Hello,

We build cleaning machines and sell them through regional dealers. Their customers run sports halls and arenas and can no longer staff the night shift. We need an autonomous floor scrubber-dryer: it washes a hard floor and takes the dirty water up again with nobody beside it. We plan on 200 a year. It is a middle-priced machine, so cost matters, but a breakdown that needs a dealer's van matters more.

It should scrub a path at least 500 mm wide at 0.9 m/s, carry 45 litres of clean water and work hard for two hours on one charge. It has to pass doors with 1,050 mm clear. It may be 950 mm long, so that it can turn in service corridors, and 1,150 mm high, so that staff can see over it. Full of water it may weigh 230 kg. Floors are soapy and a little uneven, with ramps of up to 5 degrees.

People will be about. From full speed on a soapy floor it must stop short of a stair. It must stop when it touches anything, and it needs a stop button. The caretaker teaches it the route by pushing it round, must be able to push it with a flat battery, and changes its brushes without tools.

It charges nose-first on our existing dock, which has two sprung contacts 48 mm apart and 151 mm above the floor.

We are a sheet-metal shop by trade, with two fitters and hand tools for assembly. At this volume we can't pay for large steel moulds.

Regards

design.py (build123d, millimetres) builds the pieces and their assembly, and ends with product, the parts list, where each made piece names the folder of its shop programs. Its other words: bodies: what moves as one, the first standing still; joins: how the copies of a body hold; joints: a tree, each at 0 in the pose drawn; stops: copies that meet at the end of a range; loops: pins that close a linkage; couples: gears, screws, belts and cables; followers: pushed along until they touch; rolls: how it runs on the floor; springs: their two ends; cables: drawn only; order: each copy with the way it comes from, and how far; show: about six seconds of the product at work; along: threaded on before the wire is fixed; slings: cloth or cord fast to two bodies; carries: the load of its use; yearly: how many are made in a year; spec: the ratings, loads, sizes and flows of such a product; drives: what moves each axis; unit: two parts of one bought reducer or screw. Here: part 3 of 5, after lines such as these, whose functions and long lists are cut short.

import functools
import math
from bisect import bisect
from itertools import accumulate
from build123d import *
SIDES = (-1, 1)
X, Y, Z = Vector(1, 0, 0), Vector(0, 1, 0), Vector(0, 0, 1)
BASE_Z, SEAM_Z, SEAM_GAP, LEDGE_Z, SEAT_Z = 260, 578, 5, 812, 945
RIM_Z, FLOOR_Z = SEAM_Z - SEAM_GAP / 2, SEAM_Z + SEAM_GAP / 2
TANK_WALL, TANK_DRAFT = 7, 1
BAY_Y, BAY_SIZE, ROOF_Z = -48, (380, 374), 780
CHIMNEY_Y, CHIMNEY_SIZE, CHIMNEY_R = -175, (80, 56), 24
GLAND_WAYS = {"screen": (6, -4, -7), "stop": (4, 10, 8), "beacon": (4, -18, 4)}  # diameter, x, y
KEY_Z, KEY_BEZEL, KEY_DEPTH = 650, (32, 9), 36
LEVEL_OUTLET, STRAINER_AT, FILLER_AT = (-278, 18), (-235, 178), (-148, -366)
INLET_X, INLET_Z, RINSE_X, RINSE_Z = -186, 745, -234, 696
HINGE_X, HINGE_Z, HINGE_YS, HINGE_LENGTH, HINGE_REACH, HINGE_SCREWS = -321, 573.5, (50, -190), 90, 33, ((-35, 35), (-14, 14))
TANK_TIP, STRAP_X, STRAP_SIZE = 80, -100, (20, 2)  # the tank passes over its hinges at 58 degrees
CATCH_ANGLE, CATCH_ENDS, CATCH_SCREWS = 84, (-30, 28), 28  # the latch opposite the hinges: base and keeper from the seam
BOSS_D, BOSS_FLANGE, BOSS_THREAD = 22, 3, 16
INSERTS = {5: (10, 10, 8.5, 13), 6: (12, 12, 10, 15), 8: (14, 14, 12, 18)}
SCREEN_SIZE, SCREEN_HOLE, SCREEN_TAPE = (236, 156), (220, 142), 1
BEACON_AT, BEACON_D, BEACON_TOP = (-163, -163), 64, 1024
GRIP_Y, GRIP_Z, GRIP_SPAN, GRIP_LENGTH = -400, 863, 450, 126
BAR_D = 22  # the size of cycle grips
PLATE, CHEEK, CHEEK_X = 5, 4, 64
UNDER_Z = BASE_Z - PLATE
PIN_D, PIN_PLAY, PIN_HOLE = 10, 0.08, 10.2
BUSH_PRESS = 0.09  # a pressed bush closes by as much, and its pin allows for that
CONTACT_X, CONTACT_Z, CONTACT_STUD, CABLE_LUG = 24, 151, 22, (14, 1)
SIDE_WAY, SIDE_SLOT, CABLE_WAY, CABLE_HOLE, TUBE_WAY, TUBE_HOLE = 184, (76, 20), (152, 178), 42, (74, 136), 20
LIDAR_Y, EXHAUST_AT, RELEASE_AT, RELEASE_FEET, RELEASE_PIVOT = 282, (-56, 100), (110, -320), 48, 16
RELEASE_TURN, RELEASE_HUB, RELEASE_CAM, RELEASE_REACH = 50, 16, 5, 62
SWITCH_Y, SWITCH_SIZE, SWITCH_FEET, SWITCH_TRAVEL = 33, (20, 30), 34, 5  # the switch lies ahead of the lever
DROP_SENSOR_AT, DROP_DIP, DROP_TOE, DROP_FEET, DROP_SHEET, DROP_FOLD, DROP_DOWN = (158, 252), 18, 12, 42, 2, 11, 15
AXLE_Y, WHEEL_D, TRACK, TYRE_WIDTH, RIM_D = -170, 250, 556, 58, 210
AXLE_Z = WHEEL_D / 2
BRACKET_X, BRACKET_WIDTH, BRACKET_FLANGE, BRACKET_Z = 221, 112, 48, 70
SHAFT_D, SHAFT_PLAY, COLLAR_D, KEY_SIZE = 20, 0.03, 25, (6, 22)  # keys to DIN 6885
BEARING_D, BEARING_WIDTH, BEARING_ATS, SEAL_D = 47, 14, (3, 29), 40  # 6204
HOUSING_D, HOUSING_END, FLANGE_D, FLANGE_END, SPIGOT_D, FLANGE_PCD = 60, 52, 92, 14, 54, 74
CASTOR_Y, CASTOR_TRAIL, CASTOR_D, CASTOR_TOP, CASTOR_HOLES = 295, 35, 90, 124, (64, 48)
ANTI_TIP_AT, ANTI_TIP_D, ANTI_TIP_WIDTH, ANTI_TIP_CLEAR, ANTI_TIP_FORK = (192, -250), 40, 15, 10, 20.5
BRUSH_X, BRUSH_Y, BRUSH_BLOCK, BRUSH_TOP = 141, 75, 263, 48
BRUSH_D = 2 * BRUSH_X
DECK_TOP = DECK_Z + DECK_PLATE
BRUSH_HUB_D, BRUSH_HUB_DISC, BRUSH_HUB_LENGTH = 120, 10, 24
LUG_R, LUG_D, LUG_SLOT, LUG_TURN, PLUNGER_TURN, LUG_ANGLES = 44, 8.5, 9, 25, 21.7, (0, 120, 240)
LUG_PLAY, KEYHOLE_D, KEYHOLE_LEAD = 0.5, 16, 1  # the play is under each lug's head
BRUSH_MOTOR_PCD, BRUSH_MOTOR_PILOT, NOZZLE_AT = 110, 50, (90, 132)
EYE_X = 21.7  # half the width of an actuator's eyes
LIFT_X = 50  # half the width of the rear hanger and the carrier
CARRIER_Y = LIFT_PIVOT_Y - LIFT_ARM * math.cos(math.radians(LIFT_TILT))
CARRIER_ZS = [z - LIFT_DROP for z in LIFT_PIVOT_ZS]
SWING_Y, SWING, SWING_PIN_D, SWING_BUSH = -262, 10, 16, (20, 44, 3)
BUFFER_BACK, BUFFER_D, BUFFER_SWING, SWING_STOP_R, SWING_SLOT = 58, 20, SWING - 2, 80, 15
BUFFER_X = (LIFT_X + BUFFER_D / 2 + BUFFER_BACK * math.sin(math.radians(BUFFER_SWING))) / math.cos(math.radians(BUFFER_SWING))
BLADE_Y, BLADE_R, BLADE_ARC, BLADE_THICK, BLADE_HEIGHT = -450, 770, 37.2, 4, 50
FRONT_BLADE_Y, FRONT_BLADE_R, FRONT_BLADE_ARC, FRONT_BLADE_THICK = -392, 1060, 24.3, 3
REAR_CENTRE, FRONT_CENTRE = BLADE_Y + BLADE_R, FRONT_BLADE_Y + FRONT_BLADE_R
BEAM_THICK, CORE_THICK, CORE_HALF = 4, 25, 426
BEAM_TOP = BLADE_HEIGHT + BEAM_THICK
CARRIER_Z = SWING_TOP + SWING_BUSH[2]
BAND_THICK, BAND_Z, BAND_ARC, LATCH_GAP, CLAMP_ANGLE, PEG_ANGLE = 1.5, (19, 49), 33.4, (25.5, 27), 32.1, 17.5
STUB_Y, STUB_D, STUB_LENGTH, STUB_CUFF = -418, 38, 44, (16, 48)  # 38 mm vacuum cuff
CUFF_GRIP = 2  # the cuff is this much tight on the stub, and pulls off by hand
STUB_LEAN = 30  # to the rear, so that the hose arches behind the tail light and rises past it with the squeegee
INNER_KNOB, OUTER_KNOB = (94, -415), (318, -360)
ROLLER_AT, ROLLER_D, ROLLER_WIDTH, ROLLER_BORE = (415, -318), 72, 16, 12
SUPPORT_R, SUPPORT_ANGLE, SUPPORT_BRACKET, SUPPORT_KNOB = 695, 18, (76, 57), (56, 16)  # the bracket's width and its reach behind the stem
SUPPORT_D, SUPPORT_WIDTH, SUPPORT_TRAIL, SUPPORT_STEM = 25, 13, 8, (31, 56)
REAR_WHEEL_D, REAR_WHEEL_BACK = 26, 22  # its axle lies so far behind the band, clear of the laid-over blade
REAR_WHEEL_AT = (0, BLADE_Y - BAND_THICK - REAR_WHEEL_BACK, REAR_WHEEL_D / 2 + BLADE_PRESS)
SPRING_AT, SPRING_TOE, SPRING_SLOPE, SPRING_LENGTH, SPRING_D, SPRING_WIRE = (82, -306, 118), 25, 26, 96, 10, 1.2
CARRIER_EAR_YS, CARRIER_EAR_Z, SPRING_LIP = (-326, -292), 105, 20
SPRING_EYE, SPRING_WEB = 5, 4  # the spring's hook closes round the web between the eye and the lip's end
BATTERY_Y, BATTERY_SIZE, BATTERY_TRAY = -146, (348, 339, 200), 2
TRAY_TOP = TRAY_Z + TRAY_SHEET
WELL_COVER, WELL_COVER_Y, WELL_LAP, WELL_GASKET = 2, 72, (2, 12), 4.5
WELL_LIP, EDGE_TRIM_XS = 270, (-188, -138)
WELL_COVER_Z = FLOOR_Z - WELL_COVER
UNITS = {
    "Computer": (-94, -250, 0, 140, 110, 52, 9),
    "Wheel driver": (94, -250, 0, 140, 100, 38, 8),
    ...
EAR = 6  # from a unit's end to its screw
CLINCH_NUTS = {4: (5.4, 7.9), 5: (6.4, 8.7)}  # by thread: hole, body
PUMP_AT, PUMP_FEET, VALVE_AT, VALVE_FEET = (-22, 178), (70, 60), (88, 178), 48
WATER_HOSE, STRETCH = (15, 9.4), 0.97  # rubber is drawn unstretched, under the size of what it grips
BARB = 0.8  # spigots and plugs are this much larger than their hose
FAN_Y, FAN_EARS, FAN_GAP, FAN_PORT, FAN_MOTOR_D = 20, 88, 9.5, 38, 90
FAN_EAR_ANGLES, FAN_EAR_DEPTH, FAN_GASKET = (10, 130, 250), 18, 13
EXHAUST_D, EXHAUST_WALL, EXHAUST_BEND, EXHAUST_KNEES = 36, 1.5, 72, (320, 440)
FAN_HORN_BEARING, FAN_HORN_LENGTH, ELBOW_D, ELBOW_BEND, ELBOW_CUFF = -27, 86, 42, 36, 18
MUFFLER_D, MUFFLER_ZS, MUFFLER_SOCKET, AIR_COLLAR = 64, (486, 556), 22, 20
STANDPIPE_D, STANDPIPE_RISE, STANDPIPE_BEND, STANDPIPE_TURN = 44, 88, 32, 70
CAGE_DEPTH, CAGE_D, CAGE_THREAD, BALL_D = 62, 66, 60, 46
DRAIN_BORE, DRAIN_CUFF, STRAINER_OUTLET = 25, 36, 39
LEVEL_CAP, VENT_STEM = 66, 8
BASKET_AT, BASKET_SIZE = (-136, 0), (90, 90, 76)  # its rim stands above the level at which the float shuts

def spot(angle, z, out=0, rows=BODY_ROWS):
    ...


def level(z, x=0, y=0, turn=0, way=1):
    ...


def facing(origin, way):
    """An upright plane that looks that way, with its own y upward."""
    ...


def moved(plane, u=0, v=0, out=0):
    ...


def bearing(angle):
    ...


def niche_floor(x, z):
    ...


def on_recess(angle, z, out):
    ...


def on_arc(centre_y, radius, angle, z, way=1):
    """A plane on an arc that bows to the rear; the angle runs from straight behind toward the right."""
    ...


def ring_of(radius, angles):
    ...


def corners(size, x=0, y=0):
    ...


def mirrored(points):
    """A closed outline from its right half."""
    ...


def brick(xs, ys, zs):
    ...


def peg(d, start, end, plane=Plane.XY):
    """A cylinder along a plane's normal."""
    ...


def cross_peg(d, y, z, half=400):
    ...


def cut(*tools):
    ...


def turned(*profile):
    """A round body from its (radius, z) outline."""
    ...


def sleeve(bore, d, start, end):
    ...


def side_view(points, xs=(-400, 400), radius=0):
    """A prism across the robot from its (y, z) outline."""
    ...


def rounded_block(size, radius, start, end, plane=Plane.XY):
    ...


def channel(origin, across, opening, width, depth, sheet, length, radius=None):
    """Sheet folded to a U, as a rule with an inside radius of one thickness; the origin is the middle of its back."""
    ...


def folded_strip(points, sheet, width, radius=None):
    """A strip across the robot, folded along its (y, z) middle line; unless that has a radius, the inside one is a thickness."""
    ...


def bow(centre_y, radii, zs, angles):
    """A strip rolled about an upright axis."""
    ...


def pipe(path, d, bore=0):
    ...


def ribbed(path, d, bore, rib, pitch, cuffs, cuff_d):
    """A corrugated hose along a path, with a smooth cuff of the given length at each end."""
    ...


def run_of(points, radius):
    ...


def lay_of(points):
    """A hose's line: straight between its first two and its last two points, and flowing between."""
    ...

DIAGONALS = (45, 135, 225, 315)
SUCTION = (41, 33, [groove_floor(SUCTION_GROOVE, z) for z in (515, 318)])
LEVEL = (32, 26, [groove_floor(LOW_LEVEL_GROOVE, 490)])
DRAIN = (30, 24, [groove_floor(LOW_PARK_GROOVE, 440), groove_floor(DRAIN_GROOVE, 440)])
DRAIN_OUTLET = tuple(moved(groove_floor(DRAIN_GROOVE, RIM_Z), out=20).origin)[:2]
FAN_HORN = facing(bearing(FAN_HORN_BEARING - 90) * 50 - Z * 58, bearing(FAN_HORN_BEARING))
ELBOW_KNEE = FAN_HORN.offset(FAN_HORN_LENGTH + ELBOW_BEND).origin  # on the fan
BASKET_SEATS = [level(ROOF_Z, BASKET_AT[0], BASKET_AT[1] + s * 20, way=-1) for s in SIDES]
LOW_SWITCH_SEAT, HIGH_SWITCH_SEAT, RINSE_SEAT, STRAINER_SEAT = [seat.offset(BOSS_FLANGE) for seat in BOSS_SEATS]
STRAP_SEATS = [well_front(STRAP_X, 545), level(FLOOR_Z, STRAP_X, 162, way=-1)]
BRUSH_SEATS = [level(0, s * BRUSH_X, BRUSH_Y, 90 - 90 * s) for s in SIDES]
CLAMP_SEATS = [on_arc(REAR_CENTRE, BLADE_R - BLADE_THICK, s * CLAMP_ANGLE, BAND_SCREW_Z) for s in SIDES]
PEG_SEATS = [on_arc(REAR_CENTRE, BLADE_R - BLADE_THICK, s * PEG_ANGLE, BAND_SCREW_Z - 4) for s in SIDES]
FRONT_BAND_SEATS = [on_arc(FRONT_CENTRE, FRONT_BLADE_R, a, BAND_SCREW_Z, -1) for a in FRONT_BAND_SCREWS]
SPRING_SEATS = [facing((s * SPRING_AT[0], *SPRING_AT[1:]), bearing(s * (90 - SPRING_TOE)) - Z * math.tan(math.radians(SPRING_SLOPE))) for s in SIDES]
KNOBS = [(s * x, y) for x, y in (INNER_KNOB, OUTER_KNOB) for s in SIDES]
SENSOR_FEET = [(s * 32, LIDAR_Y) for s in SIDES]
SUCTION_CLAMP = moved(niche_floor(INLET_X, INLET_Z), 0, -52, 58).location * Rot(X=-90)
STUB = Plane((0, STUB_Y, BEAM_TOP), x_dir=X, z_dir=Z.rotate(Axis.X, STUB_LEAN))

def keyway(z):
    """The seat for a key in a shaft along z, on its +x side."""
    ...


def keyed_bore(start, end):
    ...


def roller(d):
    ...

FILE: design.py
# ---------------------------------------------------------------- squeegee

def spring_lip(along, z, t):
    """A lip square to the right spring, so far along it, folded up from a sheet whose middle is at z. Gives it with the two ends of its root, rear one first."""
    eye = SPRING_SEATS[1].offset(along)
    frame, slope = level(0, eye.origin.X, eye.origin.Y, SPRING_TOE - 90), math.radians(SPRING_SLOPE)
    knee, beyond = (z - eye.origin.Z) * math.tan(slope), SPRING_EYE / 2 + SPRING_WEB
    root, tip = knee - 1.5 * t, (beyond * math.sin(slope), eye.origin.Z + beyond * math.cos(slope))
    with BuildPart() as lip:
        add(frame.location * folded_strip([(root, z), (knee, z), tip], t, SPRING_LIP))
        fillet(lip.edges().filter_by(Axis(eye.origin, eye.z_dir)).group_by(Axis.Z)[-1], 6)
        cut(peg(SPRING_EYE, -t, t, eye))
    return lip.part, [tuple(moved(frame, s * SPRING_LIP / 2, root).origin)[:2] for s in reversed(SIDES)]


def make_carrier():
    """A channel with tall cheeks for the lift's pins and, ahead of them, an ear folded out on each side for a centring spring."""
    (back, front), rear, top = CARRIER_EAR_YS, CARRIER_Y - 17, CARRIER_ZS[1] + 14
    neck, relief = CARRIER_EAR_Z - 2 * CHEEK, (back - 6, CARRIER_EAR_Z - 4 * CHEEK)
    end = SWING - math.degrees((SWING_SLOT - CAP_HEADS[8][0]) / 2 / SWING_STOP_R)
    lip, root = spring_lip(-CHEEK / 2, CARRIER_EAR_Z, CHEEK)
    with BuildPart() as ears:
        wall, flat = LIFT_X - CHEEK / 2, LIFT_X + 1.5 * CHEEK
        add(level(0, 0, (back + front) / 2, -90).location * folded_strip([(wall, neck), (wall, CARRIER_EAR_Z), (flat, CARRIER_EAR_Z)], CHEEK, front - back))
        with BuildSketch(level(CARRIER_EAR_Z)):
            Polygon((flat, back), *root, (flat, front), align=None)
        extrude(amount=CHEEK / 2, both=True)
        add(lip)
        mirror(about=Plane.YZ)
    with BuildPart() as carrier:
        add(channel((0, CARRIER_Y, CARRIER_Z), X, Z, 2 * LIFT_X, 130, CHEEK, 200))
        with BuildSketch(Plane.YZ) as side:
            Polygon((rear, 0), (front, 0), (front, neck), (back, neck), (back, relief[1]), relief, (relief[0], top), (rear, top), align=None)
            fillet(side.vertices().group_by(Axis.Y)[-1], 10)
            fillet(side.vertices().group_by(Axis.Y)[1], 2.5)
        extrude(amount=LIFT_X, both=True, mode=Mode.INTERSECT)
        add(ears.part)
        with BuildSketch(Plane.XY.offset(CARRIER_Z)) as tongue:
            Polygon(*mirrored([(LIFT_X - 14, front - 1), (LIFT_X - 14, front + 3), (22, SWING_Y + 24)]), align=None)
            fillet(tongue.vertices().group_by(Axis.Y)[-1], 16)
        extrude(amount=CHEEK)
        cut(*[cross_peg(PIN_HOLE, CARRIER_Y, z) for z in CARRIER_ZS], peg(SWING_BUSH[0], -1, 6, level(CARRIER_Z, 0, SWING_Y)))
        with BuildSketch(level(CARRIER_Z, 0, SWING_Y, -90)):
            SlotArc(Edge.make_three_point_arc(*ring_of(SWING_STOP_R, (-end, 0, end))), SWING_SLOT)
        extrude(amount=CHEEK, mode=Mode.SUBTRACT)
    return carrier.part


def make_swing_bush():
    d, flange, thick = SWING_BUSH
    bore, seat = SWING_PIN_D / 2, (d + BUSH_PRESS) / 2
    return turned((bore, -1.9), (seat - 0.3, -1.9), (seat, -1.6), (seat, 0), (flange / 2, 0), (flange / 2, thick), (bore, thick))


SWING_PIN_LENGTH = BEAM_THICK + 2 * SWING_BUSH[2] + CHEEK + 0.9  # 0.65 of end play is left after coating


def make_swing_pin():
    r, top = (SWING_PIN_D - PIN_PLAY - BUSH_PRESS) / 2, SWING_PIN_LENGTH
    return turned((4, -4), (12, -4), (12, 0), (r, 0), (r, top - 0.5), (r - 0.5, top), (4, top))


def make_swing_plate():
    x, y = INNER_KNOB
    lip, root = spring_lip(SPRING_LENGTH + BEAM_THICK / 2, BEAM_TOP + BEAM_THICK / 2, BEAM_THICK)
    with BuildPart() as plate:
        with BuildSketch(Plane.XY.offset(BEAM_TOP)) as plan:
            Polygon(*mirrored([(28, STUB_Y + 30), (34, y - 27), (x + 32, y - 18), *root, (28, SWING_Y + 28)]), align=None)
            fillet(plan.vertices().filter_by(lambda v: abs(v.X) < x + 33), 12)
            with Locations(*mirrored([(x, y - 15)])):  # open slots: the beam pulls out if a tip catches
                SlotCenterToCenter(30, 8.6, rotation=90, mode=Mode.SUBTRACT)
        extrude(amount=BEAM_THICK)
        add([lip, lip.mirror(Plane.YZ)])
        cut(peg(SWING_PIN_D, -1, 6, level(BEAM_TOP, 0, SWING_Y)), peg(8.2, -1, 6, level(BEAM_TOP, 0, SWING_Y - SWING_STOP_R)),
            *[peg(6.4, -1, 6, level(BEAM_TOP, s * BUFFER_X, SWING_Y - BUFFER_BACK)) for s in SIDES])
    return plate.part


def make_centring_spring():
    return sleeve(SPRING_D - 2 * SPRING_WIRE, SPRING_D, 0, SPRING_LENGTH)


def crescent(rear_radius, front_radius, half):
    with BuildSketch() as plan:
        with Locations((0, REAR_CENTRE)):
            Circle(rear_radius)
        with Locations((0, FRONT_CENTRE)):
            Circle(front_radius, mode=Mode.SUBTRACT)
        Rectangle(2 * half, 1000, mode=Mode.INTERSECT)
    return plan.sketch


def make_squeegee_beam():
    with BuildPart() as beam:
        with BuildSketch():
            add(crescent(BLADE_R + BAND_THICK, FRONT_BLADE_R - FRONT_BLADE_THICK - BAND_THICK, ROLLER_AT[0]))
            with Locations(*mirrored([ROLLER_AT])):
                Circle(20)
            for d, places in ((STUB_D - 3, [(0, STUB_Y)]), (8.6, KNOBS), (10.2, mirrored([ROLLER_AT]))):
                with Locations(*places):
                    Circle(d / 2, mode=Mode.SUBTRACT)
        extrude(amount=BEAM_THICK)
    return beam.part


def make_support_bracket():
    """It is welded onto the beam, and reaches forward over a castor. Its origin is on the castor's stem."""
    half, back = SUPPORT_BRACKET[0] / 2, SUPPORT_BRACKET[1]
    with BuildPart() as bracket:
        with BuildSketch() as plan:
            Polygon(*mirrored([(half, -back), (half, -8), (14, 16)]), align=None)
            fillet(plan.vertices(), 8)
            Circle(4, mode=Mode.SUBTRACT)
        extrude(amount=BEAM_THICK)
    return bracket.part


def make_rear_wheel_fork():
    """Its back is welded to the long band. Its origin is on the wheel's axle."""
    back, top, foot = REAR_WHEEL_BACK, BAND_Z[1] - 3 - REAR_WHEEL_AT[2], 10
    with BuildPart() as fork:
        add(channel((0, back, 0), X, -Y, ANTI_TIP_FORK, 40, 2, 100))
        add(side_view([(back + 9, foot), (back - 6, foot), (7, -8), (-8, -8), (-8, 6), (back - 7, top), (back + 9, top)], radius=2), mode=Mode.INTERSECT)
        cut(cross_peg(6.2, 0, 0))
    return fork.part


def make_rear_wheel():
    return roller(REAR_WHEEL_D)


def make_suction_stub():
    """Its mitred foot is welded onto the beam."""
    with BuildPart() as stub:
        add(sleeve(STUB_D - 3, STUB_D, -STUB_D, STUB_LENGTH))
        split(bisect_by=Plane((0, 0, 0), z_dir=Z.rotate(Axis.X, -STUB_LEAN)))
    return stub.part


CORE_HOLES = [*[(3.2, 13, seat) for seat in FRONT_BAND_SEATS], *[(3.2, 20, seat) for seat in CLAMP_SEATS], *[(4.9, 12, seat) for seat in PEG_SEATS]]


def make_blade_core():
    """The blades lie on its two faces, and close in toward the tips"""
    with BuildPart() as core:
        with BuildSketch(Plane.XY.offset(BLADE_HEIGHT - CORE_THICK)) as plan:
            add(crescent(BLADE_R - BLADE_THICK, FRONT_BLADE_R, CORE_HALF))
            fillet(plan.vertices().filter_by(lambda v: abs(v.X) > CORE_HALF - 1), 3)
            for d, places in ((STUB_D - 3, [(0, STUB_Y)]), (9, KNOBS)):
                with Locations(*places):
                    Circle(d / 2, mode=Mode.SUBTRACT)
        extrude(amount=CORE_THICK)
        cut(*[peg(d, -depth, 1, seat) for d, depth, seat in CORE_HOLES])
    return core.part


def rear_strip(radii, zs, angles):
    with BuildPart() as strip:
        add(bow(REAR_CENTRE, radii, zs, angles))
        cut(*[peg(4.5, -1, 9, seat) for seat in CLAMP_SEATS], *[rounded_block((18, 6), 2.5, -1, 9, seat) for seat in PEG_SEATS])
    return strip.part


def make_rear_blade():
    return rear_strip((BLADE_R - BLADE_THICK, BLADE_R), (0, BLADE_HEIGHT), (-BLADE_ARC, BLADE_ARC))


def make_long_band():
    return rear_strip((BLADE_R, BLADE_R + BAND_THICK), BAND_Z, (-BAND_ARC, LATCH_GAP[0]))


def make_short_band():
    return rear_strip((BLADE_R, BLADE_R + BAND_THICK), BAND_Z, (LATCH_GAP[1], BAND_ARC))


def make_front_blade():
    """Notches let water and air in between the blades"""
    with BuildPart() as blade:
        add(bow(FRONT_CENTRE, (FRONT_BLADE_R - FRONT_BLADE_THICK, FRONT_BLADE_R), (0, BLADE_HEIGHT), (-FRONT_BLADE_ARC, FRONT_BLADE_ARC)))
        cut(*[peg(4.5, -1, 9, seat) for seat in FRONT_BAND_SEATS],
            *[rounded_block((7, 20), 3, -6, 2, on_arc(FRONT_CENTRE, FRONT_BLADE_R, a, 0)) for a in range(-18, 19, 4)])
    return blade.part


def make_front_band():
    radius = FRONT_BLADE_R - FRONT_BLADE_THICK
    with BuildPart() as band:
        add(bow(FRONT_CENTRE, (radius - BAND_THICK, radius), BAND_Z, (1 - FRONT_BLADE_ARC, FRONT_BLADE_ARC - 1)))
        cut(*[peg(4.5, -1, 9, seat) for seat in FRONT_BAND_SEATS])
    return band.part


def make_band_clamp():
    with BuildPart() as clamp:
        with BuildSketch():
            RectangleRounded(32, 26, 4)
            Circle(2.25, mode=Mode.SUBTRACT)
        extrude(amount=5)
    return clamp.part


def make_tip_roller():
    r, bore = ROLLER_D / 2, ROLLER_BORE / 2
    return turned((bore, 0), (r - 2, 0), (r, 2), (r, ROLLER_WIDTH - 2), (r - 2, ROLLER_WIDTH), (bore, ROLLER_WIDTH))


def make_roller_post():
    r, top = ROLLER_BORE / 2 - 0.05, ROLLER_WIDTH + 0.3
    return turned((0, -7.5), (5, -7.5), (5, -4), (10, -4), (10, 0), (r, 0), (r, top - 0.4), (r - 0.4, top), (3, top), (3, top - 13), (0, top - 13))


# ---------------------------------------------------------------- inside the recovery tank

def make_standpipe():
    return sleeve(FAN_PORT, STANDPIPE_D, 0, STANDPIPE_RISE)


def make_standpipe_flange():
    """Welded to the pipe and to the tank, so that no water reaches the fan's port."""
    r = STANDPIPE_D / 2
    return turned((r, 0), (r + 11, 0), (r + 11, 4), (r + 5, 4), (r + 5, 16), (r, 16))


def make_fan_gasket():
    """Foam, which the fan squeezes by 3.5 against the tank: twice what the vacuum lifts the ribbed roof between the fan's ears."""
    return sleeve(FAN_PORT + 8, 120, -FAN_GASKET, 0)


def make_debris_basket():
    """It stands over two bosses on the bay's roof, and lifts out through the tank's mouth."""
    width, length, height = BASKET_SIZE
    mesh = [(u, z) for u in range(-28, 29, 14) for z in range(12, height - 10, 12)]
    with BuildPart() as basket:
        add(channel((0, 0, 0), X, Z, width, height, 1, length - 6))
        add(channel((0, 0, 0), Y, Z, length, height, 1, width - 6))
        cut(*[cross_peg(6.4, u, z, width) for u, z in mesh], *[peg(6.4, -length, length, facing((u, 0, z), Y)) for u, z in mesh],
            *[peg(INSERTS[5][2] + 2 * TANK_WALL + 9.5, -1, 2, level(0, 0, seat.origin.Y - BASKET_AT[1])) for seat in BASKET_SEATS])
    return basket.part


# ---------------------------------------------------------------- standard parts

CAP_HEADS = {4: (7, 4, 3), 6: (10, 6, 5), 8: (13, 8, 6)}  # across, high, key
BUTTON_HEADS = {3: (5.7, 1.65, 2), 4: (7.6, 2.2, 2.5), 5: (9.5, 2.75, 3), 6: (10.5, 3.3, 4), 8: (14, 4.4, 5)}
LOCK_NUTS = {4: (7, 3.2, 5), 6: (10, 5.2, 7), 8: (13, 6.8, 9.2)}  # across, hexagon, high
PITCHES = {3: 0.5, 4: 0.7, 5: 0.8, 6: 1, 8: 1.25}


def hexagon(flats, start, end, plane=Plane.XY):
    with BuildPart() as prism:
        with BuildSketch(plane.offset(start)):
            RegularPolygon(flats / 2, 6, major_radius=False)
        extrude(amount=end - start)
    return prism.part


@functools.cache
def screw(d, length, cap=False):
    across, high, key = (CAP_HEADS if cap else BUTTON_HEADS)[d]
    r = across / 2
    head = [(r, 0.9 * high), (0.9 * r, high)] if cap else [(r, 0.15 * high), (0.9 * r, 0.4 * high), (0.42 * r, high)]
    return turned((0, -length), (0.4 * d, -length), (d / 2, 0.1 * d - length), (d / 2, 0), (r, 0), *head, (0, high)) - hexagon(key, 0.45 * high, 2 * high)


@functools.cache
def tapping_screw(d, length):
    r, high = 0.95 * d, 0.83 * d
    with BuildPart() as part:
        add(turned((0, -length), (0.1 * d, -length), (d / 2, 0.8 * d - length), (d / 2, 0), (r, 0), (r, 0.58 * high), (0.65 * r, high), (0, high)))
        cut(*[rounded_block((d, 0.2 * d), 0.05 * d, high / 2, d, level(0, turn=turn)) for turn in (0, 90)])
    return part.part


def make_nut(d):
    flats, high, _ = LOCK_NUTS[d]
    return hexagon(flats, 0, high) - peg(d, 0, high)


def make_lock_nut(d):
    flats, body, high = LOCK_NUTS[d]
    return hexagon(flats, 0, body) + peg(0.9 * flats, body, high) - peg(d, 0, high)


def make_clinch_nut(d):
    shank, body = CLINCH_NUTS[d]
    return turned((d / 2, -0.9), (shank / 2, -0.9), (shank / 2, 0), (body / 2, 0), (body / 2, 2), (d / 2, 2))


def make_ball_plunger():
    return peg(5, 0, 12) + Pos(0, 0, 0.6) * Solid.make_sphere(1.5) - hexagon(2.5, 9, 12)


def make_cover_post():
    length = WELL_COVER_Z - TRAY_TOP
    return hexagon(10, 0, length, level(0, turn=30)) + peg(6, -12, 0) - peg(6, length - 14, length)


def make_cable_lug():
    span, t = CABLE_LUG
    return rounded_block((span + 10, 11), 4, 0, t, level(0, span / 2 - 1)) + peg(6.5, 0, span, level(0, span)) - peg(6.4, 0, t)


def make_clip(groove, across, thick):
    return sleeve(groove, across, 0, thick) - brick((0, across), (-0.41 * groove, 0.41 * groove), (0, thick))


def make_tank_insert(m):
    """It cuts its own thread in a blind hole, so the tank's skin stays unbroken. Its cutting slot is left out"""
    d, length, pilot, _ = INSERTS[m]
    return turned((m / 2, -length), (pilot / 2 - 0.5, -length), (d / 2, 2 - length), (d / 2, 0), (m / 2, 0))


def make_key():
    return keyway(0)


# ---------------------------------------------------------------- bought drives

def make_drive_gearbox():
    with BuildPart() as case:
        add(turned((7, -62), (45, -62), (45, 0), (BEARING_D / 2 - 0.03, 0), (BEARING_D / 2 - 0.03, BEARING_ATS[0]), (18, BEARING_ATS[0]),
                   (18, 0), (15.05, 0), (15.05, -35.9), (34, -35.9), (34, -46.1), (7, -46.1)))
        cut(*[peg(8, -15, 0, level(0, x, y)) for x, y in ring_of(FLANGE_PCD / 2, DIAGONALS)])
    return case.part


def make_drive_output():
    return turned((0, -38), (6.2, -38), (6.2, -46), (33, -46), (33, -36), (15, -36), (15, 2), (0, 2)) - keyed_bore(-35, 2)


def make_drive_stator():
    with BuildPart() as case:
        add(rounded_block((80, 80), 22, -147, -62))
        add(brick((-14, 14), (39, 54), (-136, -104)))  # power and signal plug
        cut(peg(45, -137, -72), peg(12.1, -147, -62))
    return case.part


def make_drive_rotor():
    return turned((0, -190), (6, -190), (6, -161), (28, -161), (28, -157), (6, -157), (6, -136.9), (22, -136.9), (22, -72.1), (6, -72.1), (6, -38.5), (0, -38.5))


def make_drive_brake():
    """A Bowden cable works the hand release on its top."""
    return sleeve(12.4, 74, -177, -147) + brick((-8, 8), (35, 60), (-169, -157)) - peg(58, -161.3, -156.7)


def make_release_base():
    """Its origin is under the chassis plate."""
    with BuildPart() as base:
        add([rounded_block((RELEASE_FEET + 12, 24), 5, -2, 0), rounded_block((30, 24), 3, -RELEASE_PIVOT - 8, 0)])
        cut(brick((-5.1, 5.1), (-12, 12), (-RELEASE_PIVOT - 8, -2)), *[peg(4.5, -2, 0, level(0, s * RELEASE_FEET / 2)) for s in SIDES])
        add(cross_peg(5, 0, -RELEASE_PIVOT, 6))
    return base.part


def make_release_lever():
    """It hangs inside the skirt, at the back. Pulled back over centre, it holds both brakes open, and the robot can be pushed without power."""
    with BuildPart() as lever:
        with BuildSketch(facing((0, 0, RELEASE_CAM / 2 - RELEASE_PIVOT), X)):  # the hub is the switch's cam
            SlotCenterToCenter(RELEASE_CAM, RELEASE_HUB, rotation=90)
        extrude(amount=5, both=True)
        add([brick((-5, 5), (-3, 3), (-RELEASE_REACH, -RELEASE_PIVOT)), cross_peg(12, 0, -RELEASE_REACH, 22)])
        cut(cross_peg(5.1, 0, -RELEASE_PIVOT))
    return lever.part


SWITCH_TIP = facing((0, RELEASE_HUB / 2, -RELEASE_PIVOT), Y)


def make_release_switch():
    """Its two contacts lie in the stop button's two channels. Its origin is the release lever's."""
    home = level(0, 0, SWITCH_Y)
    with BuildPart() as case:
        add([rounded_block((SWITCH_FEET + 12, 14), 4, -2, 0, home), rounded_block(SWITCH_SIZE, 3, -RELEASE_PIVOT - 9, 0, home)])
        cut(peg(6.1, 0, 14, SWITCH_TIP), peg(9.1, 14, 17 + SWITCH_TRAVEL, SWITCH_TIP), *[peg(4.5, -2, 0, moved(home, s * SWITCH_FEET / 2)) for s in SIDES])
    return case.part


def make_release_plunger():
    """The cam pushes it in by 3.8, and forces the contacts open after 1.5, a third of the lever's way, while the brakes still hold."""
    return peg(6, 0, 14, SWITCH_TIP) + peg(9, 14, 17, SWITCH_TIP)


def make_drive_encoder():
    return peg(56, -197, -177) - peg(12.4, -192, -177)


def make_castor_plate():
    with BuildPart() as plate:
        add(rounded_block((CASTOR_HOLES[0] + 20, CASTOR_HOLES[1] + 20), 8, -4, 0))
        add(turned((0, -20), (12, -20), (12, -17.1), (6, -17.1), (6, -9), (28, -9), (28, -4), (0, -4)))
        cut(*[peg(9, -5, 1, level(0, x, y)) for x, y in corners(CASTOR_HOLES)])
    return plate.part


def make_castor_fork():
    axle = CASTOR_D / 2 - CASTOR_TOP
    leg = [(18, -12), (-18, -12), (-CASTOR_TRAIL - 18, axle - 4), (-CASTOR_TRAIL + 6, axle - 16), (18, -40)]
    with BuildPart() as fork:
        add(sleeve(12.1, 58, -17, -9.1))
        add([side_view(leg, (s * 19, s * 22), 4) for s in SIDES])
        add(cross_peg(10, -CASTOR_TRAIL, axle, 22))
        add([hexagon(16, 22, 28, facing((0, -CASTOR_TRAIL, axle), X * s)) for s in SIDES])
    return fork.part


def make_castor_wheel():
    half = [(5.05, 18.8), (12, 18.8), (14, 9), (30, 9), (32, 16), (CASTOR_D / 2 - 5, 16), (CASTOR_D / 2, 10)]
    return turned(*half, *[(r, -z) for r, z in reversed(half)])


def make_support_stem():
    """A squeegee castor's origin is on its stem, level with its axle."""
    foot, tip = SUPPORT_STEM
    with BuildPart() as stem:
        add(turned((0, foot - 8), (6, foot - 8), (6, foot - 6.1), (3, foot - 6.1), (3, foot - 3.9), (10, foot - 3.9), (10, foot - 1), (4, foot), (4, tip), (0, tip)))
        cut(hexagon(4, tip - 4, tip))
    return stem.part


def make_support_fork():
    top, half = SUPPORT_STEM[0] - 4, SUPPORT_WIDTH / 2 + 0.2
    leg = [(7, top), (-7, top), (-SUPPORT_TRAIL - 7, -2), (-SUPPORT_TRAIL + 2, -7), (7, top - 8)]
    with BuildPart() as fork:
        add(sleeve(6.1, 23, top - 2, top))
        add([side_view(leg, (s * half, s * (half + 1.5)), 1) for s in SIDES])
        add(cross_peg(5, -SUPPORT_TRAIL, 0, half + 3))
    return fork.part


def make_support_wheel():
    r, half = SUPPORT_D / 2, SUPPORT_WIDTH / 2
    return turned((2.55, -half), (r - 2, -half), (r, 2 - half), (r, half - 2), (r - 2, half), (2.55, half))


def make_brush_motor():
    with BuildPart() as case:
        add(turned((12.55, -4), (BRUSH_MOTOR_PILOT / 2, -4), (BRUSH_MOTOR_PILOT / 2, 0), (63, 0), (63, 8), (48, 8), (48, 68), (42, 72),
                   (42, 196), (36, 206), (0, 206), (0, 40.1), (36, 40.1), (36, 24.9), (12.55, 24.9)))
        add(brick((-10, 10), (12, 28), (204, 216)))  # plug
        cut(*[peg(6.6, -1, 9, level(0, x, y)) for x, y in ring_of(BRUSH_MOTOR_PCD / 2, DIAGONALS)])
    return case.part


def make_brush_shaft():
    shoulder = BRUSH_TOP + BRUSH_HUB_LENGTH - DECK_TOP
    r, tip = (SHAFT_D - SHAFT_PLAY) / 2, BRUSH_TOP + 0.5 - DECK_TOP
    with BuildPart() as shaft:
        add(turned((0, tip), (r, tip), (r, shoulder), (12.5, shoulder), (12.5, 25), (35, 25), (35, 40), (0, 40)))
        cut(keyway(shoulder - BRUSH_HUB_LENGTH / 2), peg(8, tip, tip + 18))
    return shaft.part


def make_brush():
    r, lug = BRUSH_D / 2, BRUSH_TOP + BRUSH_HUB_DISC + LUG_PLAY
    with BuildPart() as brush:
        add(turned((30, 30), (BRUSH_BLOCK / 2, 30), (BRUSH_BLOCK / 2, 42), (92, BRUSH_TOP), (86, 40), (66, 40), (62, BRUSH_TOP), (30, BRUSH_TOP)))
        add([turned((row - 12, 0), (row, 0), (row - 11, 30), (row - 20, 30)) for row in (r, r - 14, r - 28)])  # rows of tufts
        with Locations(*ring_of(LUG_R, LUG_ANGLES)):
            add(turned((0, BRUSH_TOP), (LUG_D / 2, BRUSH_TOP), (LUG_D / 2, lug), (6.5, lug), (7, lug + 0.5), (7, lug + 3), (6, lug + 4), (0, lug + 4)))
        cut(*[peg(10, 0, 50, level(0, x, y)) for x, y in ring_of(76, range(0, 360, 45))])
    return brush.part


def make_actuator_case(length, lift, sink):
    """Its origin is the tail pin; the rod runs out toward -z."""
    end, stroke = 25 + lift - length, lift + sink
    with BuildPart() as case:
        add(rounded_block((75, 47), 10, -EYE_X, EYE_X, facing((0, 19.5, -11.5), X)))
        add([peg(28, end, -30), peg(36, -102, -30, level(0, 0, 36))])
        cut(peg(18.1, end, end + 10), peg(22, end + 10, end + 20 + stroke), cross_peg(PIN_D + 0.05, 0, 0))
    return case.part


def make_actuator_rod(length, lift, sink, eye=EYE_X):
    piston = 35 + lift + sink - length
    with BuildPart() as rod:
        add([peg(18, -length, piston), peg(21.9, piston, piston + 10), cross_peg(20, 0, -length, eye)])
        cut(cross_peg(PIN_D + 0.05, 0, -length))
    return rod.part


def make_fan_housing():
    """Its origin is on the tank's roof, and it hangs inlet up. Its own cooling fan draws at the motor's end and blows out of its side."""
    r = FAN_MOTOR_D / 2
    with BuildPart() as case:
        add(turned((0, -178), (36, -178), (r, -168), (r, -84), (72.5, -78), (72.5, -FAN_GAP - 6), (66, -FAN_GAP), (0, -FAN_GAP)))
        add(peg(EXHAUST_D, 0, FAN_HORN_LENGTH, FAN_HORN))
        for angle in FAN_EAR_ANGLES:
            ear = moved(level(0, turn=angle), FAN_EARS)
            add([rounded_block((36, 18), 8, -FAN_EAR_DEPTH, 6 - FAN_EAR_DEPTH, moved(ear, -9)), peg(16, 5 - FAN_EAR_DEPTH, 0, ear)])
            cut(peg(6.6, -FAN_EAR_DEPTH - 1, 1, ear))
        cut(peg(FAN_PORT, -19, 0), peg(138, -74, -18), peg(30, 0, FAN_HORN_LENGTH, FAN_HORN), peg(10.1, -170, -70), peg(50, -160, -92))
        cut(*[rounded_block((16, 4), 1.5, -179, -159, moved(level(0, turn=a), 22)) for a in range(0, 360, 30)])  # cooling slots
        cut(*[rounded_block((10, 20), 3, -r - 1, r + 1, facing((0, 0, -104), bearing(a))) for a in (0, 45, 90, 135)])
    return case.part


def make_fan_rotor():
    with BuildPart() as rotor:
        add([peg(10, -168, -24), peg(48, -159.9, -92.1)])
        for z in (-36, -60):  # two stages
            add(peg(122, z - 1.5, z))
            add([rounded_block((40, 1.5), 0.5, z, z + 10, moved(level(0, turn=a), 38, 10)) for a in range(0, 360, 45)])
    return rotor.part


# ---------------------------------------------------------------- bought plumbing

def make_suction_hose():
    d, off, clips = SUCTION
    cuff = [moved(niche_floor(INLET_X, INLET_Z), 0, v, 58).origin for v in (-36, -70)]
    run = [moved(seat, 0, v, off).origin for seat in clips for v in (30, 0, -30)]
    bight = [(-246, -390, 228), (-257, -415, 172), (-238, -430, 126), (-190, -442, 107), (-140, -450, 110), (-95, -459, 130), (-50, -466, 144), (-14, -459, 126)]
    end = [STUB.offset(along).origin for along in reversed(STUB_CUFF)]
    with BuildPart() as hose:
        add(ribbed(lay_of([*cuff, (-204, -365, 630), *run, *bight, *end]), d, 35, 1.8, 9, (34, STUB_CUFF[1] - STUB_CUFF[0]), d + 3))
        add(SUCTION_CLAMP * sleeve(d, d + 8, -9, -4.6))  # the collar that the clamp lies against
        cut(peg(STUB_D - CUFF_GRIP, 0, STUB_LENGTH, STUB))
    return hose.part


def make_suction_clamp():
    """A worm-drive clamp on the hose's upper cuff, with its screw to the left."""
    d = SUCTION[0] + 3
    worm = facing((-d / 2 - 4.5, 0, 0), Y)
    return sleeve(d, d + 1.6, -4.5, 4.5) + peg(8.6, -8, 8, worm) + hexagon(7, -13, -8, worm)


def make_riser_hose():
    """It ends above the highest water, pointing down into the basket."""
    start, mouth = niche_floor(INLET_X, INLET_Z), Vector(*BASKET_AT, ROOF_Z + TANK_WALL + BASKET_SIZE[2] + 24)
    return pipe(lay_of([start.offset(-TANK_WALL - 2).origin, start.offset(-24).origin, (-184, -246, 790), (-170, -200, 860),
                        (-148, -120, 900), (-138, -45, 912), mouth + Vector(0, -6, 8), mouth]), 38, 32.5)


def make_exhaust_elbow():
    """Its origin is the fan's. Its long leg is cut to a taper, which finds the collar."""
    nose = level(MUFFLER_ZS[1] + 2 - ROOF_Z, ELBOW_KNEE.X, ELBOW_KNEE.Y)
    with BuildPart() as elbow:
        add(pipe(run_of([FAN_HORN.offset(FAN_HORN_LENGTH - ELBOW_CUFF).origin, ELBOW_KNEE, nose.origin], ELBOW_BEND), ELBOW_D, EXHAUST_D * STRETCH))
        cut(nose.location * turned((EXHAUST_D / 2, -1), (ELBOW_D / 2 + 1, -1), (ELBOW_D / 2 + 1, 8)))
    return elbow.part


def make_muffler():
    """It stands on the exhaust pipe by the shoulder of its socket."""
    (low, high), socket, bore = MUFFLER_ZS, (EXHAUST_D - CUFF_GRIP) / 2, EXHAUST_D / 2 - 3
    return turned((socket, low), (MUFFLER_D / 2, low), (MUFFLER_D / 2, high), (bore, high), (bore, low + MUFFLER_SOCKET), (socket, low + MUFFLER_SOCKET))


def make_inlet_elbow():
    with BuildPart() as elbow:
        line = run_of([(0, 0, 0), (0, 0, 58), (0, -36, 58)], 30)
        add([pipe(line, 48), peg(58, 0, 4), peg(34, -22, 0), peg(36.5, 35, 62, Plane((0, 0, 58), z_dir=-Y))])
        cut(pipe(run_of([(0, 0, -23), (0, 0, 58), (0, -63, 58)], 30), 30))
    return elbow.part


def make_level_hose():
    # The ear clamp that holds it on its spigot is drawn with it
    d, off, clips = LEVEL
    run = [moved(clips[0], 0, v, off).origin for v in (120, 85, 0, -110, -230)]
    x, y = LEVEL_OUTLET
    with BuildPart() as hose:
        add(ribbed(lay_of([*run, (-320, -36, 200), (-302, -10, 170), (x - 2, y - 3, 198), (x, y, 222), (x, y, UNDER_Z - 4)]), d, 25, 1.8, 11, (30, 28), d))
        add(Pos(x, y, UNDER_Z - 17) * sleeve(d - 2, d + 2, 0, 10))
    return hose.part


def make_drain_hose():
    """Its cuff is widened for the spigot, so that the bore is the same all the way."""
    d, off, clips = DRAIN
    down = [moved(clips[1], 0, v, off).origin for v in (14, 0, -14)]
    up = [moved(clips[0], 0, v, off).origin for v in (-14, 0, 14, 100, 220, 250)]
    x, y = DRAIN_OUTLET
    with BuildPart() as hose:
        add(pipe(lay_of([(x, y, FLOOR_Z - 44), (x, y, 510), *down, spot(135.5, 345, 17), spot(146, 300, 19), spot(155, 345, 19), *up]), d, DRAIN_BORE))
        with Locations((x, y, FLOOR_Z)):
            add(turned((d / 2, -5), (DRAIN_CUFF / 2, -5), (DRAIN_CUFF / 2, -38), (d / 2 + 0.5, -44), (DRAIN_BORE / 2, -44), (d / 2, -37)))
    return hose.part

def make_hose_cap(d, bore, length):
    """A plug on a keeper strap; z = 0 is the hose's end."""
    with BuildPart() as cap:
        add(turned((0, -18), (bore / 2 - 1, -18), ((bore + BARB) / 2, -15), ((bore + BARB) / 2, 0), (d / 2, 0), (d / 2, -20), (d / 2 + 4, -20), (d / 2 + 4, length - 26),
                   (d / 2 + 5.5, length - 24), (d / 2 + 5.5, length - 3), (d / 2 + 3, length), (0, length)))
        with BuildSketch(Plane.XZ):
            SlotArc(Edge.make_three_point_arc((d / 2 + 3, length - 64), (d / 2 + 19, length - 38), (d / 2 + 3, length - 12)), 4)
        extrude(amount=5, both=True)
    return cap.part


def make_level_hose_cap():
    with BuildPart() as cap:
        add(make_hose_cap(LEVEL[0], 25, LEVEL_CAP))
        cut(peg(VENT_STEM * STRETCH, -20, LEVEL_CAP))
    return cap.part


def make_level_vent():
    """Its membrane passes air, so the hose shows the level, but no water: the hose may be laid down with the tank full"""
    r = VENT_STEM / 2
    return turned((r - 2, -10), (r - 1, -10), (r, -8), (r, 0), (r + 4, 0), (r + 4, 2), (r + 3, 3), (0, 3), (0, 1), (r - 2, 1))


def make_hose_clip(d, off):
    with BuildPart() as clip:
        with BuildSketch(Plane.XZ):
            with Locations((0, off)):
                Circle(d / 2 + 2.5)
                with Locations((0, 0.2 * d)):
                    RectangleRounded(d + 12, 5, 2)
            Rectangle(13, off, align=(Align.CENTER, Align.MIN))
            with Locations((0, off)):
                Circle(d / 2, mode=Mode.SUBTRACT)
                with Locations((0, 0.2 * d + 2.5)):
                    Rectangle(2 * d, d, align=(Align.CENTER, Align.MIN), mode=Mode.SUBTRACT)
        extrude(amount=8, both=True)
        chamfer(clip.edges().filter_by(Axis.Y).group_by(Axis.Z)[0], 2.5)
        cut(peg(5.5, 0, 4), peg(10, 4, off))
    return clip.part


def make_spigot(d, bore, length):
    return turned((bore / 2, 0), (bore / 2 + 7, 0), (bore / 2 + 7, 3), (d / 2, 3), (d / 2, length - 2), (d / 2 - 1, length), (bore / 2, length))


FILLER_MOUTH = Plane((0, -9, 33), x_dir=X, z_dir=Z.rotate(Axis.X, 55))


def make_filler_neck():
    with BuildPart() as neck:
        bend = Edge.make_tangent_arc((0, 0, 3), Z, FILLER_MOUTH.offset(-6).origin)
        add([peg(44, 0, 3), pipe(bend, 32), peg(44, -9, 6, FILLER_MOUTH)])
        cut(peg(25, -1, 3), pipe(bend, 25), peg(28, -10, 7, FILLER_MOUTH))
    return neck.part


def make_filler_cap():
    with BuildPart() as cap:
        add(turned((22, -6), (32, -6), (32, 8), (28, 13), (0, 15), (0, 6), (22, 6)))
        cut(*[peg(6, -7, 15, level(0, x, y)) for x, y in ring_of(33.5, range(0, 360, 30))])
        with BuildSketch(Plane.XZ.rotated((0, 0, -35))):  # keeper strap
            SlotArc(Edge.make_three_point_arc((10, 14), (39, 8), (30, -13)), 2)
        extrude(amount=2.5, both=True)
    return cap.part


def make_strainer():
    """Its union screws into the tank's boss. The cock above the bowl is drawn open, as one with it"""
    outlet, cock = facing((0, 0, -STRAINER_OUTLET), X), facing((0, 0, -19), Y)
    with BuildPart() as body:
        add(turned((0, -95), (16, -95), (20, -89), (20, -52), (23, -52), (23, -29), (11, -26), (11, -10), (0, -10)))
        add([hexagon(22, -10, 0), peg(BOSS_THREAD, 0, BOSS_THREAD), peg(10, 0, 42, outlet), peg(8, 0, 17, cock), rounded_block((26, 8), 3, 16, 22, cock)])
        cut(peg(10, -33, BOSS_THREAD), peg(32, -87, -32), peg(7, 0, 43, outlet))
    return body.part


def make_pump():
    along, outlet = facing((0, 0, 32), X), level(32, -45)
    with BuildPart() as pump:
        add([rounded_block((PUMP_FEET[0] + 12, PUMP_FEET[1] + 12), 5, 0, 3), brick((-30, 30), (-12, 12), (2, 14))])
        add([peg(44, -26, 62, along), rounded_block((48, 50), 10, -64, -26, along), peg(10, -82, -60, along), peg(10, 0, 43, outlet)])
        cut(peg(7, -83, -41, along), peg(7, -2, 44, outlet), *[peg(4.5, -1, 4, level(0, x, y)) for x, y in corners(PUMP_FEET)])
    return pump.part


def make_water_valve():
    outlets = [facing((0, 0, 18), -X), facing((0, 0, 34), -Y)]
    with BuildPart() as valve:
        add([rounded_block((26, VALVE_FEET + 12), 5, 0, 3), rounded_block((28, 30), 4, 2, 57), peg(10, 50, 75), peg(32, 10, 44, facing((0, 0, 36), X))])
        add([peg(8, 0, 19, outlet) for outlet in outlets])
        cut(peg(7, 14, 76), *[peg(5, 0, 20, outlet) for outlet in outlets], *[peg(4.5, -1, 4, level(0, 0, s * VALVE_FEET / 2)) for s in SIDES])
    return valve.part


def make_feed_hose():
    x, y, z = STRAINER_SEAT.offset(STRAINER_OUTLET).origin
    return pipe(run_of([(x + 26, y, z), (-152, y, z), (-152, y, BASE_Z + 32), (PUMP_AT[0] - 66, y, BASE_Z + 32)], 28), *WATER_HOSE)


def make_link_hose():
    y, z = PUMP_AT[1], BASE_Z + 59
    return pipe(run_of([(PUMP_AT[0] - 45, y, z), (PUMP_AT[0] - 45, y, z + 66), (VALVE_AT[0], y, z + 66), (VALVE_AT[0], y, z)], 46), *WATER_HOSE)


def make_nozzle():
    return hexagon(14, 0, 6) + peg(10, -8, 0) + peg(8, 6, 22) - peg(5, -8, 22)


def make_rinse_coupling():
    return hexagon(22, 0, 8) + peg(BOSS_THREAD, -BOSS_THREAD, 0) + turned((0, 8), (8, 8), (8, 18), (11, 18), (11, 32), (7, 36), (0, 36)) - peg(8, 24, 36)


def make_return_bend():
    """It turns down over the float ball, which shuts it when the tank is full."""
    r = STANDPIPE_BEND
    with BuildPart() as bend:
        add(pipe(Wire([Edge.make_three_point_arc((0, 0, 0), (r, 0, r), (2 * r, 0, 0)), Edge.make_line((2 * r, 0, 0), (2 * r, 0, -12))]), STANDPIPE_D, FAN_PORT))
        add(turned((STANDPIPE_D / 2 + 0.05, -20), (STANDPIPE_D / 2 + 3, -20), (STANDPIPE_D / 2 + 3, 3), (FAN_PORT / 2 + 1, 3), (FAN_PORT / 2 + 1, 0),
                   (STANDPIPE_D / 2 + 0.05, 0)))
        with Locations((2 * r, 0)):  # the cage's thread, and the collar that it is tightened against
            add([sleeve(FAN_PORT + 2, CAGE_THREAD, -12, -2), sleeve(FAN_PORT + 2, CAGE_D, -2, 1)])
    return bend.part


def make_float_cage():
    """Its windows are so large that the air drops 95 Pa in them, where 150 would lift the ball. Their stainless screen is left out"""
    r, bore = CAGE_D / 2, CAGE_THREAD / 2
    with BuildPart() as cage:
        add(turned((0, -CAGE_DEPTH - 2), (r - 5, -CAGE_DEPTH - 2), (r, 5 - CAGE_DEPTH), (r, 10), (bore, 10), (bore, 6 - CAGE_DEPTH), (bore - 4, -CAGE_DEPTH), (0, -CAGE_DEPTH)))
        cut(*[rounded_block((19, CAGE_DEPTH - 12), 3, -40, 40, facing((0, 0, 2 - CAGE_DEPTH / 2), bearing(a + 22.5))) for a in (0, 45, 90, 135)])
        with PolarLocations(0, 4):  # ribs guide the ball
            add(brick((BALL_D / 2 + 0.75, bore + 1), (-1, 1), (-CAGE_DEPTH + 6, -3)))
    return cage.part


def make_tank_boss():
    r, end = BOSS_THREAD / 2, BOSS_FLANGE - BOSS_THREAD
    return turned((r, end), (BOSS_D / 2, end), (BOSS_D / 2, 0), (14, 0), (14, BOSS_FLANGE), (r, BOSS_FLANGE))


def make_level_switch():
    """A capacitive probe: it works upright or lying, and passes through its boss's thread."""
    return hexagon(22, 0, 7) + peg(BOSS_THREAD, -BOSS_THREAD, 0) + peg(12, -58, 0)


# ---------------------------------------------------------------- bought electrics and fittings

def make_battery():
    length, width, height = BATTERY_SIZE
    with BuildPart() as pack:
        add(rounded_block((length, width), 8, 0, height))
        add([brick((x - 18, x + 18), (0, width / 2 + 16), (height - 40, height - 22)) for x in (-62, 62)])  # output and charging plugs
        for s in SIDES:  # sunk lifting handles
            cut(rounded_block((56, 110), 8, height - 30, height, level(0, s * 130, -30)))
            add(rounded_block((16, 114), 2, height - 8, height, level(0, s * 130, -30)))
    return pack.part


def make_unit(name):
    length, width, height, fins = UNITS[name][3:]
    with BuildPart() as unit:
        add([rounded_block((length, width), 3, 0, height), rounded_block((length + 4 * EAR - 2, 16), 4, 0, 3)])
        cut(*[peg(4.5, -1, 4, level(0, s * (length / 2 + EAR))) for s in SIDES])
        for k in range(fins):
            x = (k - (fins - 1) / 2) * 12
            cut(brick((x - 4, x + 4), (-width, width / 2 - 24), (height - 8, height)))
        add(brick((6 - length / 2, length / 2 - 6), (width / 2 - 14, width / 2 - 2), (height, height + 8)))  # terminals
    return unit.part


def make_touchscreen():
    with BuildPart() as screen:
        add([rounded_block(SCREEN_SIZE, 8, 0, 3), rounded_block((SCREEN_HOLE[0] - 1, SCREEN_HOLE[1] - 1), 7, -16, 0)])
        cut(rounded_block((217, 136), 1, 2.5, 4))
    return screen.part


def make_beacon():
    r, height = BEACON_D / 2, BEACON_TOP - SEAT_Z
    return turned((0, -8), (3, -8), (3, 0), (r, 0), (r, height - 3), (r - 3, height), (0, height))


def make_stop_button():
    return turned((0, -32), (11, -32), (11, 0), (14, 0), (14, 5), (9, 7), (9, 11), (15.5, 15), (16, 20), (12, 22), (0, 23))


def make_key_switch():
    """The key comes out in both positions, so the robot works without it."""
    r, height = KEY_BEZEL[0] / 2, KEY_BEZEL[1]
    with BuildPart() as switch:
        add(turned((0, -KEY_DEPTH), (11, -KEY_DEPTH), (11, 0), (r, 0), (r, 3), (r - 3, height - 1), (8.5, height - 1), (8, height), (0, height)))
        cut(rounded_block((2.5, 9), 0.5, 0, height))
    return switch.part


def make_depth_camera():
    with BuildPart() as camera:
        add(rounded_block((90, 25), 11, 0, 25))
        cut(*[peg(3, 0, 6, level(0, s * 22.5)) for s in SIDES], *[peg(9, 24, 25, level(0, x)) for x in (-30, -12, 14, 30)])
    return camera.part


def make_lidar():
    with BuildPart() as lidar:
        add([rounded_block((76, 16), 5, -3, 0), rounded_block((50, 50), 5, -34, 0), turned((0, -70), (19, -70), (23, -34), (0, -34))])
        cut(*[peg(4.5, -4, 1, level(0, x)) for x, _ in SENSOR_FEET])
    return lidar.part


def make_drop_sensor():
    """It looks along its z."""
    with BuildPart() as sensor:
        add([rounded_block((DROP_FEET + 10, 12), 4, 0, 3), rounded_block((30, 16), 3, 0, 14)])
        cut(*[peg(4.5, -1, 4, level(0, s * DROP_FEET / 2)) for s in SIDES], *[peg(10, 13, 14, level(0, s * 7)) for s in SIDES])
    return sensor.part


def front_strip(z, arc, height, proud, seats):
    """A bought strip of D section, bent round the front. The screws hold its carrier rail, which is drawn as one with it"""
    sections = []
    for k in range(25):
        p = on_recess(arc * (k / 12 - 1), z, 0.15).from_local_coords
        sections.append(Wire([Edge.make_spline([p((0, -height / 2, 0)), p((0, -0.36 * height, 0.8 * proud)), p((0, 0, proud)),
                                                p((0, 0.36 * height, 0.8 * proud)), p((0, height / 2, 0))],
                                               parameters=[0, 4, 7, 10, 14]),  # keeps the flanks of a deep strip from bulging
                              Edge.make_line(p((0, height / 2, 0)), p((0, -height / 2, 0)))]))
    with BuildPart() as strip:
        add(Solid.make_loft(sections))
        cut(*[peg(5.5, -2, 4, seat) for seat in seats], *[peg(10, 4, 60, seat) for seat in seats])
    return strip.part


def make_grip():
    bore = BAR_D / 2 * STRETCH
    return turned((bore, 0), (17, 0), (20, 4), (20, 26), (15, 36), (15, GRIP_LENGTH - 10), (16.5, GRIP_LENGTH - 8), (16.5, GRIP_LENGTH - 2),
                  (14, GRIP_LENGTH), (0, GRIP_LENGTH), (0, GRIP_LENGTH - 4), (bore, GRIP_LENGTH - 4))


def make_hinge_leaf(upper):
    """Its origin is the middle of the pin. The upper leaf lies between the lower one's two knuckles, so it can't slide off."""
    half, middle = HINGE_LENGTH / 2, HINGE_LENGTH / 4
    ys, zs = ((0.2 - middle, middle - 0.2), (FLOOR_Z - 2, FLOOR_Z)) if upper else ((-half, half), (RIM_Z, RIM_Z + 2))
    with BuildPart() as leaf:
        add([peg(13, *ys, facing((0, 0, 0), Y)), brick((0, HINGE_REACH + (7 if upper else 16)), ys, [z - HINGE_Z for z in zs])])
        if not upper:
            cut(brick((-9, HINGE_REACH + 8), (-middle, middle), (-9, 9)))
        cut(peg(6, -half, half, facing((0, 0, 0), Y)), *[peg(5.5, -9, 9, level(0, HINGE_REACH, v)) for v in HINGE_SCREWS[upper]])
    return leaf.part


def make_catch_base():
    """The latch's three pieces have their origin in the seam, with z outward and y upward."""
    v = CATCH_ENDS[0]
    with BuildPart() as base:
        add([catch_plate(v), cross_peg(4, v, 8, 8), *[brick((s * 6.1, s * 8), (v - 6, v + 6), (2, 13)) for s in SIDES]])
    return base.part


def make_catch_lever():
    """Its hook draws the keeper down; the over-centre link inside it is left out"""
    foot, hook = CATCH_ENDS[0], CATCH_ENDS[1] + 10
    with BuildPart() as lever:
        add([cross_peg(11, foot, 8, 6), side_view([(foot, 8), (hook, 8), (hook, 2.5), (hook + 5, 2.5), (hook + 7, 9), (hook + 18, 11), (hook + 18, 13), (foot, 13)], (-6, 6))])
        cut(cross_peg(4.1, foot, 8))
    return lever.part


def make_catch_keeper():
    v = CATCH_ENDS[1]
    return catch_plate(v) + brick((-6, 6), (v, v + 10), (2, 7.5))


def catch_plate(v):
    return rounded_block((CATCH_SCREWS + 14, 20), 4, 0, 2, level(0, 0, v)).cut(*[peg(5.5, 0, 2, level(0, s * CATCH_SCREWS / 2, v)) for s in SIDES])


def make_tank_strap():
    """It hangs in a bight in the well, and is taut when the tank is tipped right over"""
    (width, t), (low, high), radius = STRAP_SIZE, STRAP_SEATS, 12
    pivot = Vector(HINGE_X, 0, HINGE_Z)
    taut = ((high.origin - pivot).rotate(Axis.Y, -TANK_TIP) + pivot - low.origin).length
    drop = (taut - (low.origin.Y - high.origin.Y) - (high.origin.Z - low.origin.Z) + 3 * (2 - math.pi / 2) * radius) / 2 + t
    foot, end = [tuple(moved(low, 0, v, t / 2).origin)[1:] for v in (-drop, width / 2)]
    y, z = high.origin.Y, high.origin.Z - t / 2
    with BuildPart() as strap:
        with Locations((STRAP_X, 0, 0)):
            add(folded_strip([(y - width / 2, z), (y + 2 * radius, z), (y + 2 * radius, foot[1]), foot, end], t, width, radius))
        cut(*[peg(5.5, -1, t + 1, seat) for seat in STRAP_SEATS])
    return strap.part


def make_rubber_buffer(d, height, m, stud):
    return turned((0, -stud), (m / 2, -stud), (m / 2, 0), (d / 2, 0), (d / 2, height), (0, height))


def make_grommet(hole):
    r, lip = hole / 2, 0.56 * hole
    return turned((r - 3, -2), (lip, -2), (lip, 0), (r, 0), (r, PLATE), (lip, PLATE), (lip, PLATE + 2), (r - 3, PLATE + 2))


def make_slot_grommet():
    with BuildPart() as grommet:
        for grow, start, end, mode in ((3, -2, 0, Mode.ADD), (0, 0, PLATE, Mode.ADD), (3, PLATE, PLATE + 2, Mode.ADD), (-4, -2, PLATE + 2, Mode.SUBTRACT)):
            with BuildSketch(level(start)):
                SlotOverall(*[side + grow for side in SIDE_SLOT], rotation=90)
            extrude(amount=end - start, mode=mode)
    return grommet.part


def make_edge_trim():
    """It sheathes the well cover's front edge where the loom passes. Its origin is the middle of that edge"""
    with BuildPart() as trim:
        add(rounded_block((14, WELL_COVER + 5), 3, *EDGE_TRIM_XS, facing((0, -3, 0), X)))
        cut(brick(EDGE_TRIM_XS, (-12, 0), (-WELL_COVER / 2, WELL_COVER / 2)))
    return trim.part


def make_chimney_gland():
    """It plugs the cable chimney, stands above the console's seat, and grips each cable"""
    with BuildPart() as gland:
        for grow, start, end, mode in ((0, -20, 0, Mode.ADD), (10, 0, 3, Mode.ADD), (-4, 3, 8, Mode.ADD), (-8, -20, 2, Mode.SUBTRACT)):
            with BuildSketch(level(start)):
                RectangleRounded(*[side + 2 * grow for side in CHIMNEY_SIZE], CHIMNEY_R + grow)
            extrude(amount=end - start, mode=mode)
        cut(*[peg(d, 0, 8, level(0, x, y)) for d, x, y in GLAND_WAYS.values()])
    return gland.part


def make_star_knob():
    with BuildPart() as knob:
        with BuildSketch(Plane.XY.offset(13)) as star:
            Circle(23)
            with PolarLocations(26, 5):
                Circle(10, mode=Mode.SUBTRACT)
            fillet(star.vertices(), 3)
        extrude(amount=10)
        add([peg(20, 0, 13), peg(8, -18, 0)])
    return knob.part


def make_support_knob():
    """A key reaches the castor's stem through it."""
    r, height = SUPPORT_KNOB[0] / 2, SUPPORT_KNOB[1]
    with BuildPart() as knob:
        add(turned((4, 0), (11, 0), (11, 3), (r - 1, 3), (r, 4), (r, height - 2), (r - 2, height), (4, height)))
        cut(*[peg(4, 0, height, level(0, x, y)) for x, y in ring_of(r + 1, range(0, 360, 15))])
    return knob.part


def make_band_latch():
    """An over-centre latch that draws the two rear bands together."""
    r, z = BLADE_R + BAND_THICK, sum(BAND_Z) / 2
    start, end = LATCH_GAP
    with BuildPart() as latch:
        add([bow(REAR_CENTRE, (r, r + 4), (z - 10, z + 10), (start - 2.6, start - 0.2)), bow(REAR_CENTRE, (r + 3, r + 11), (z - 7, z + 7), (start - 3.2, start - 0.5)),
             bow(REAR_CENTRE, (r + 5, r + 9), (z - 2, z + 2), (start - 1, end + 2.2)), bow(REAR_CENTRE, (r, r + 2), (z - 10, z + 10), (end + 1.2, end + 3)),
             bow(REAR_CENTRE, (r + 1, r + 12), (z - 8, z + 8), (end + 1.4, end + 1.7))])
    return latch.part


# ---------------------------------------------------------------- where each copy stands

def lifted(seats, out=0):
    return [seat.offset(out).location for seat in seats]


def each(seats, *steps):
    return [seat * step for seat in seats for step in steps]


def hose_end(hose, v, turn):
    return moved(hose[2][0], 0, v, hose[1]).location * Rot(X=-90) * Rot(Z=turn)


AXLES = lifted(facing((s * BRACKET_X, AXLE_Y, AXLE_Z), X * s) for s in SIDES)
BRUSHES = lifted(BRUSH_SEATS)
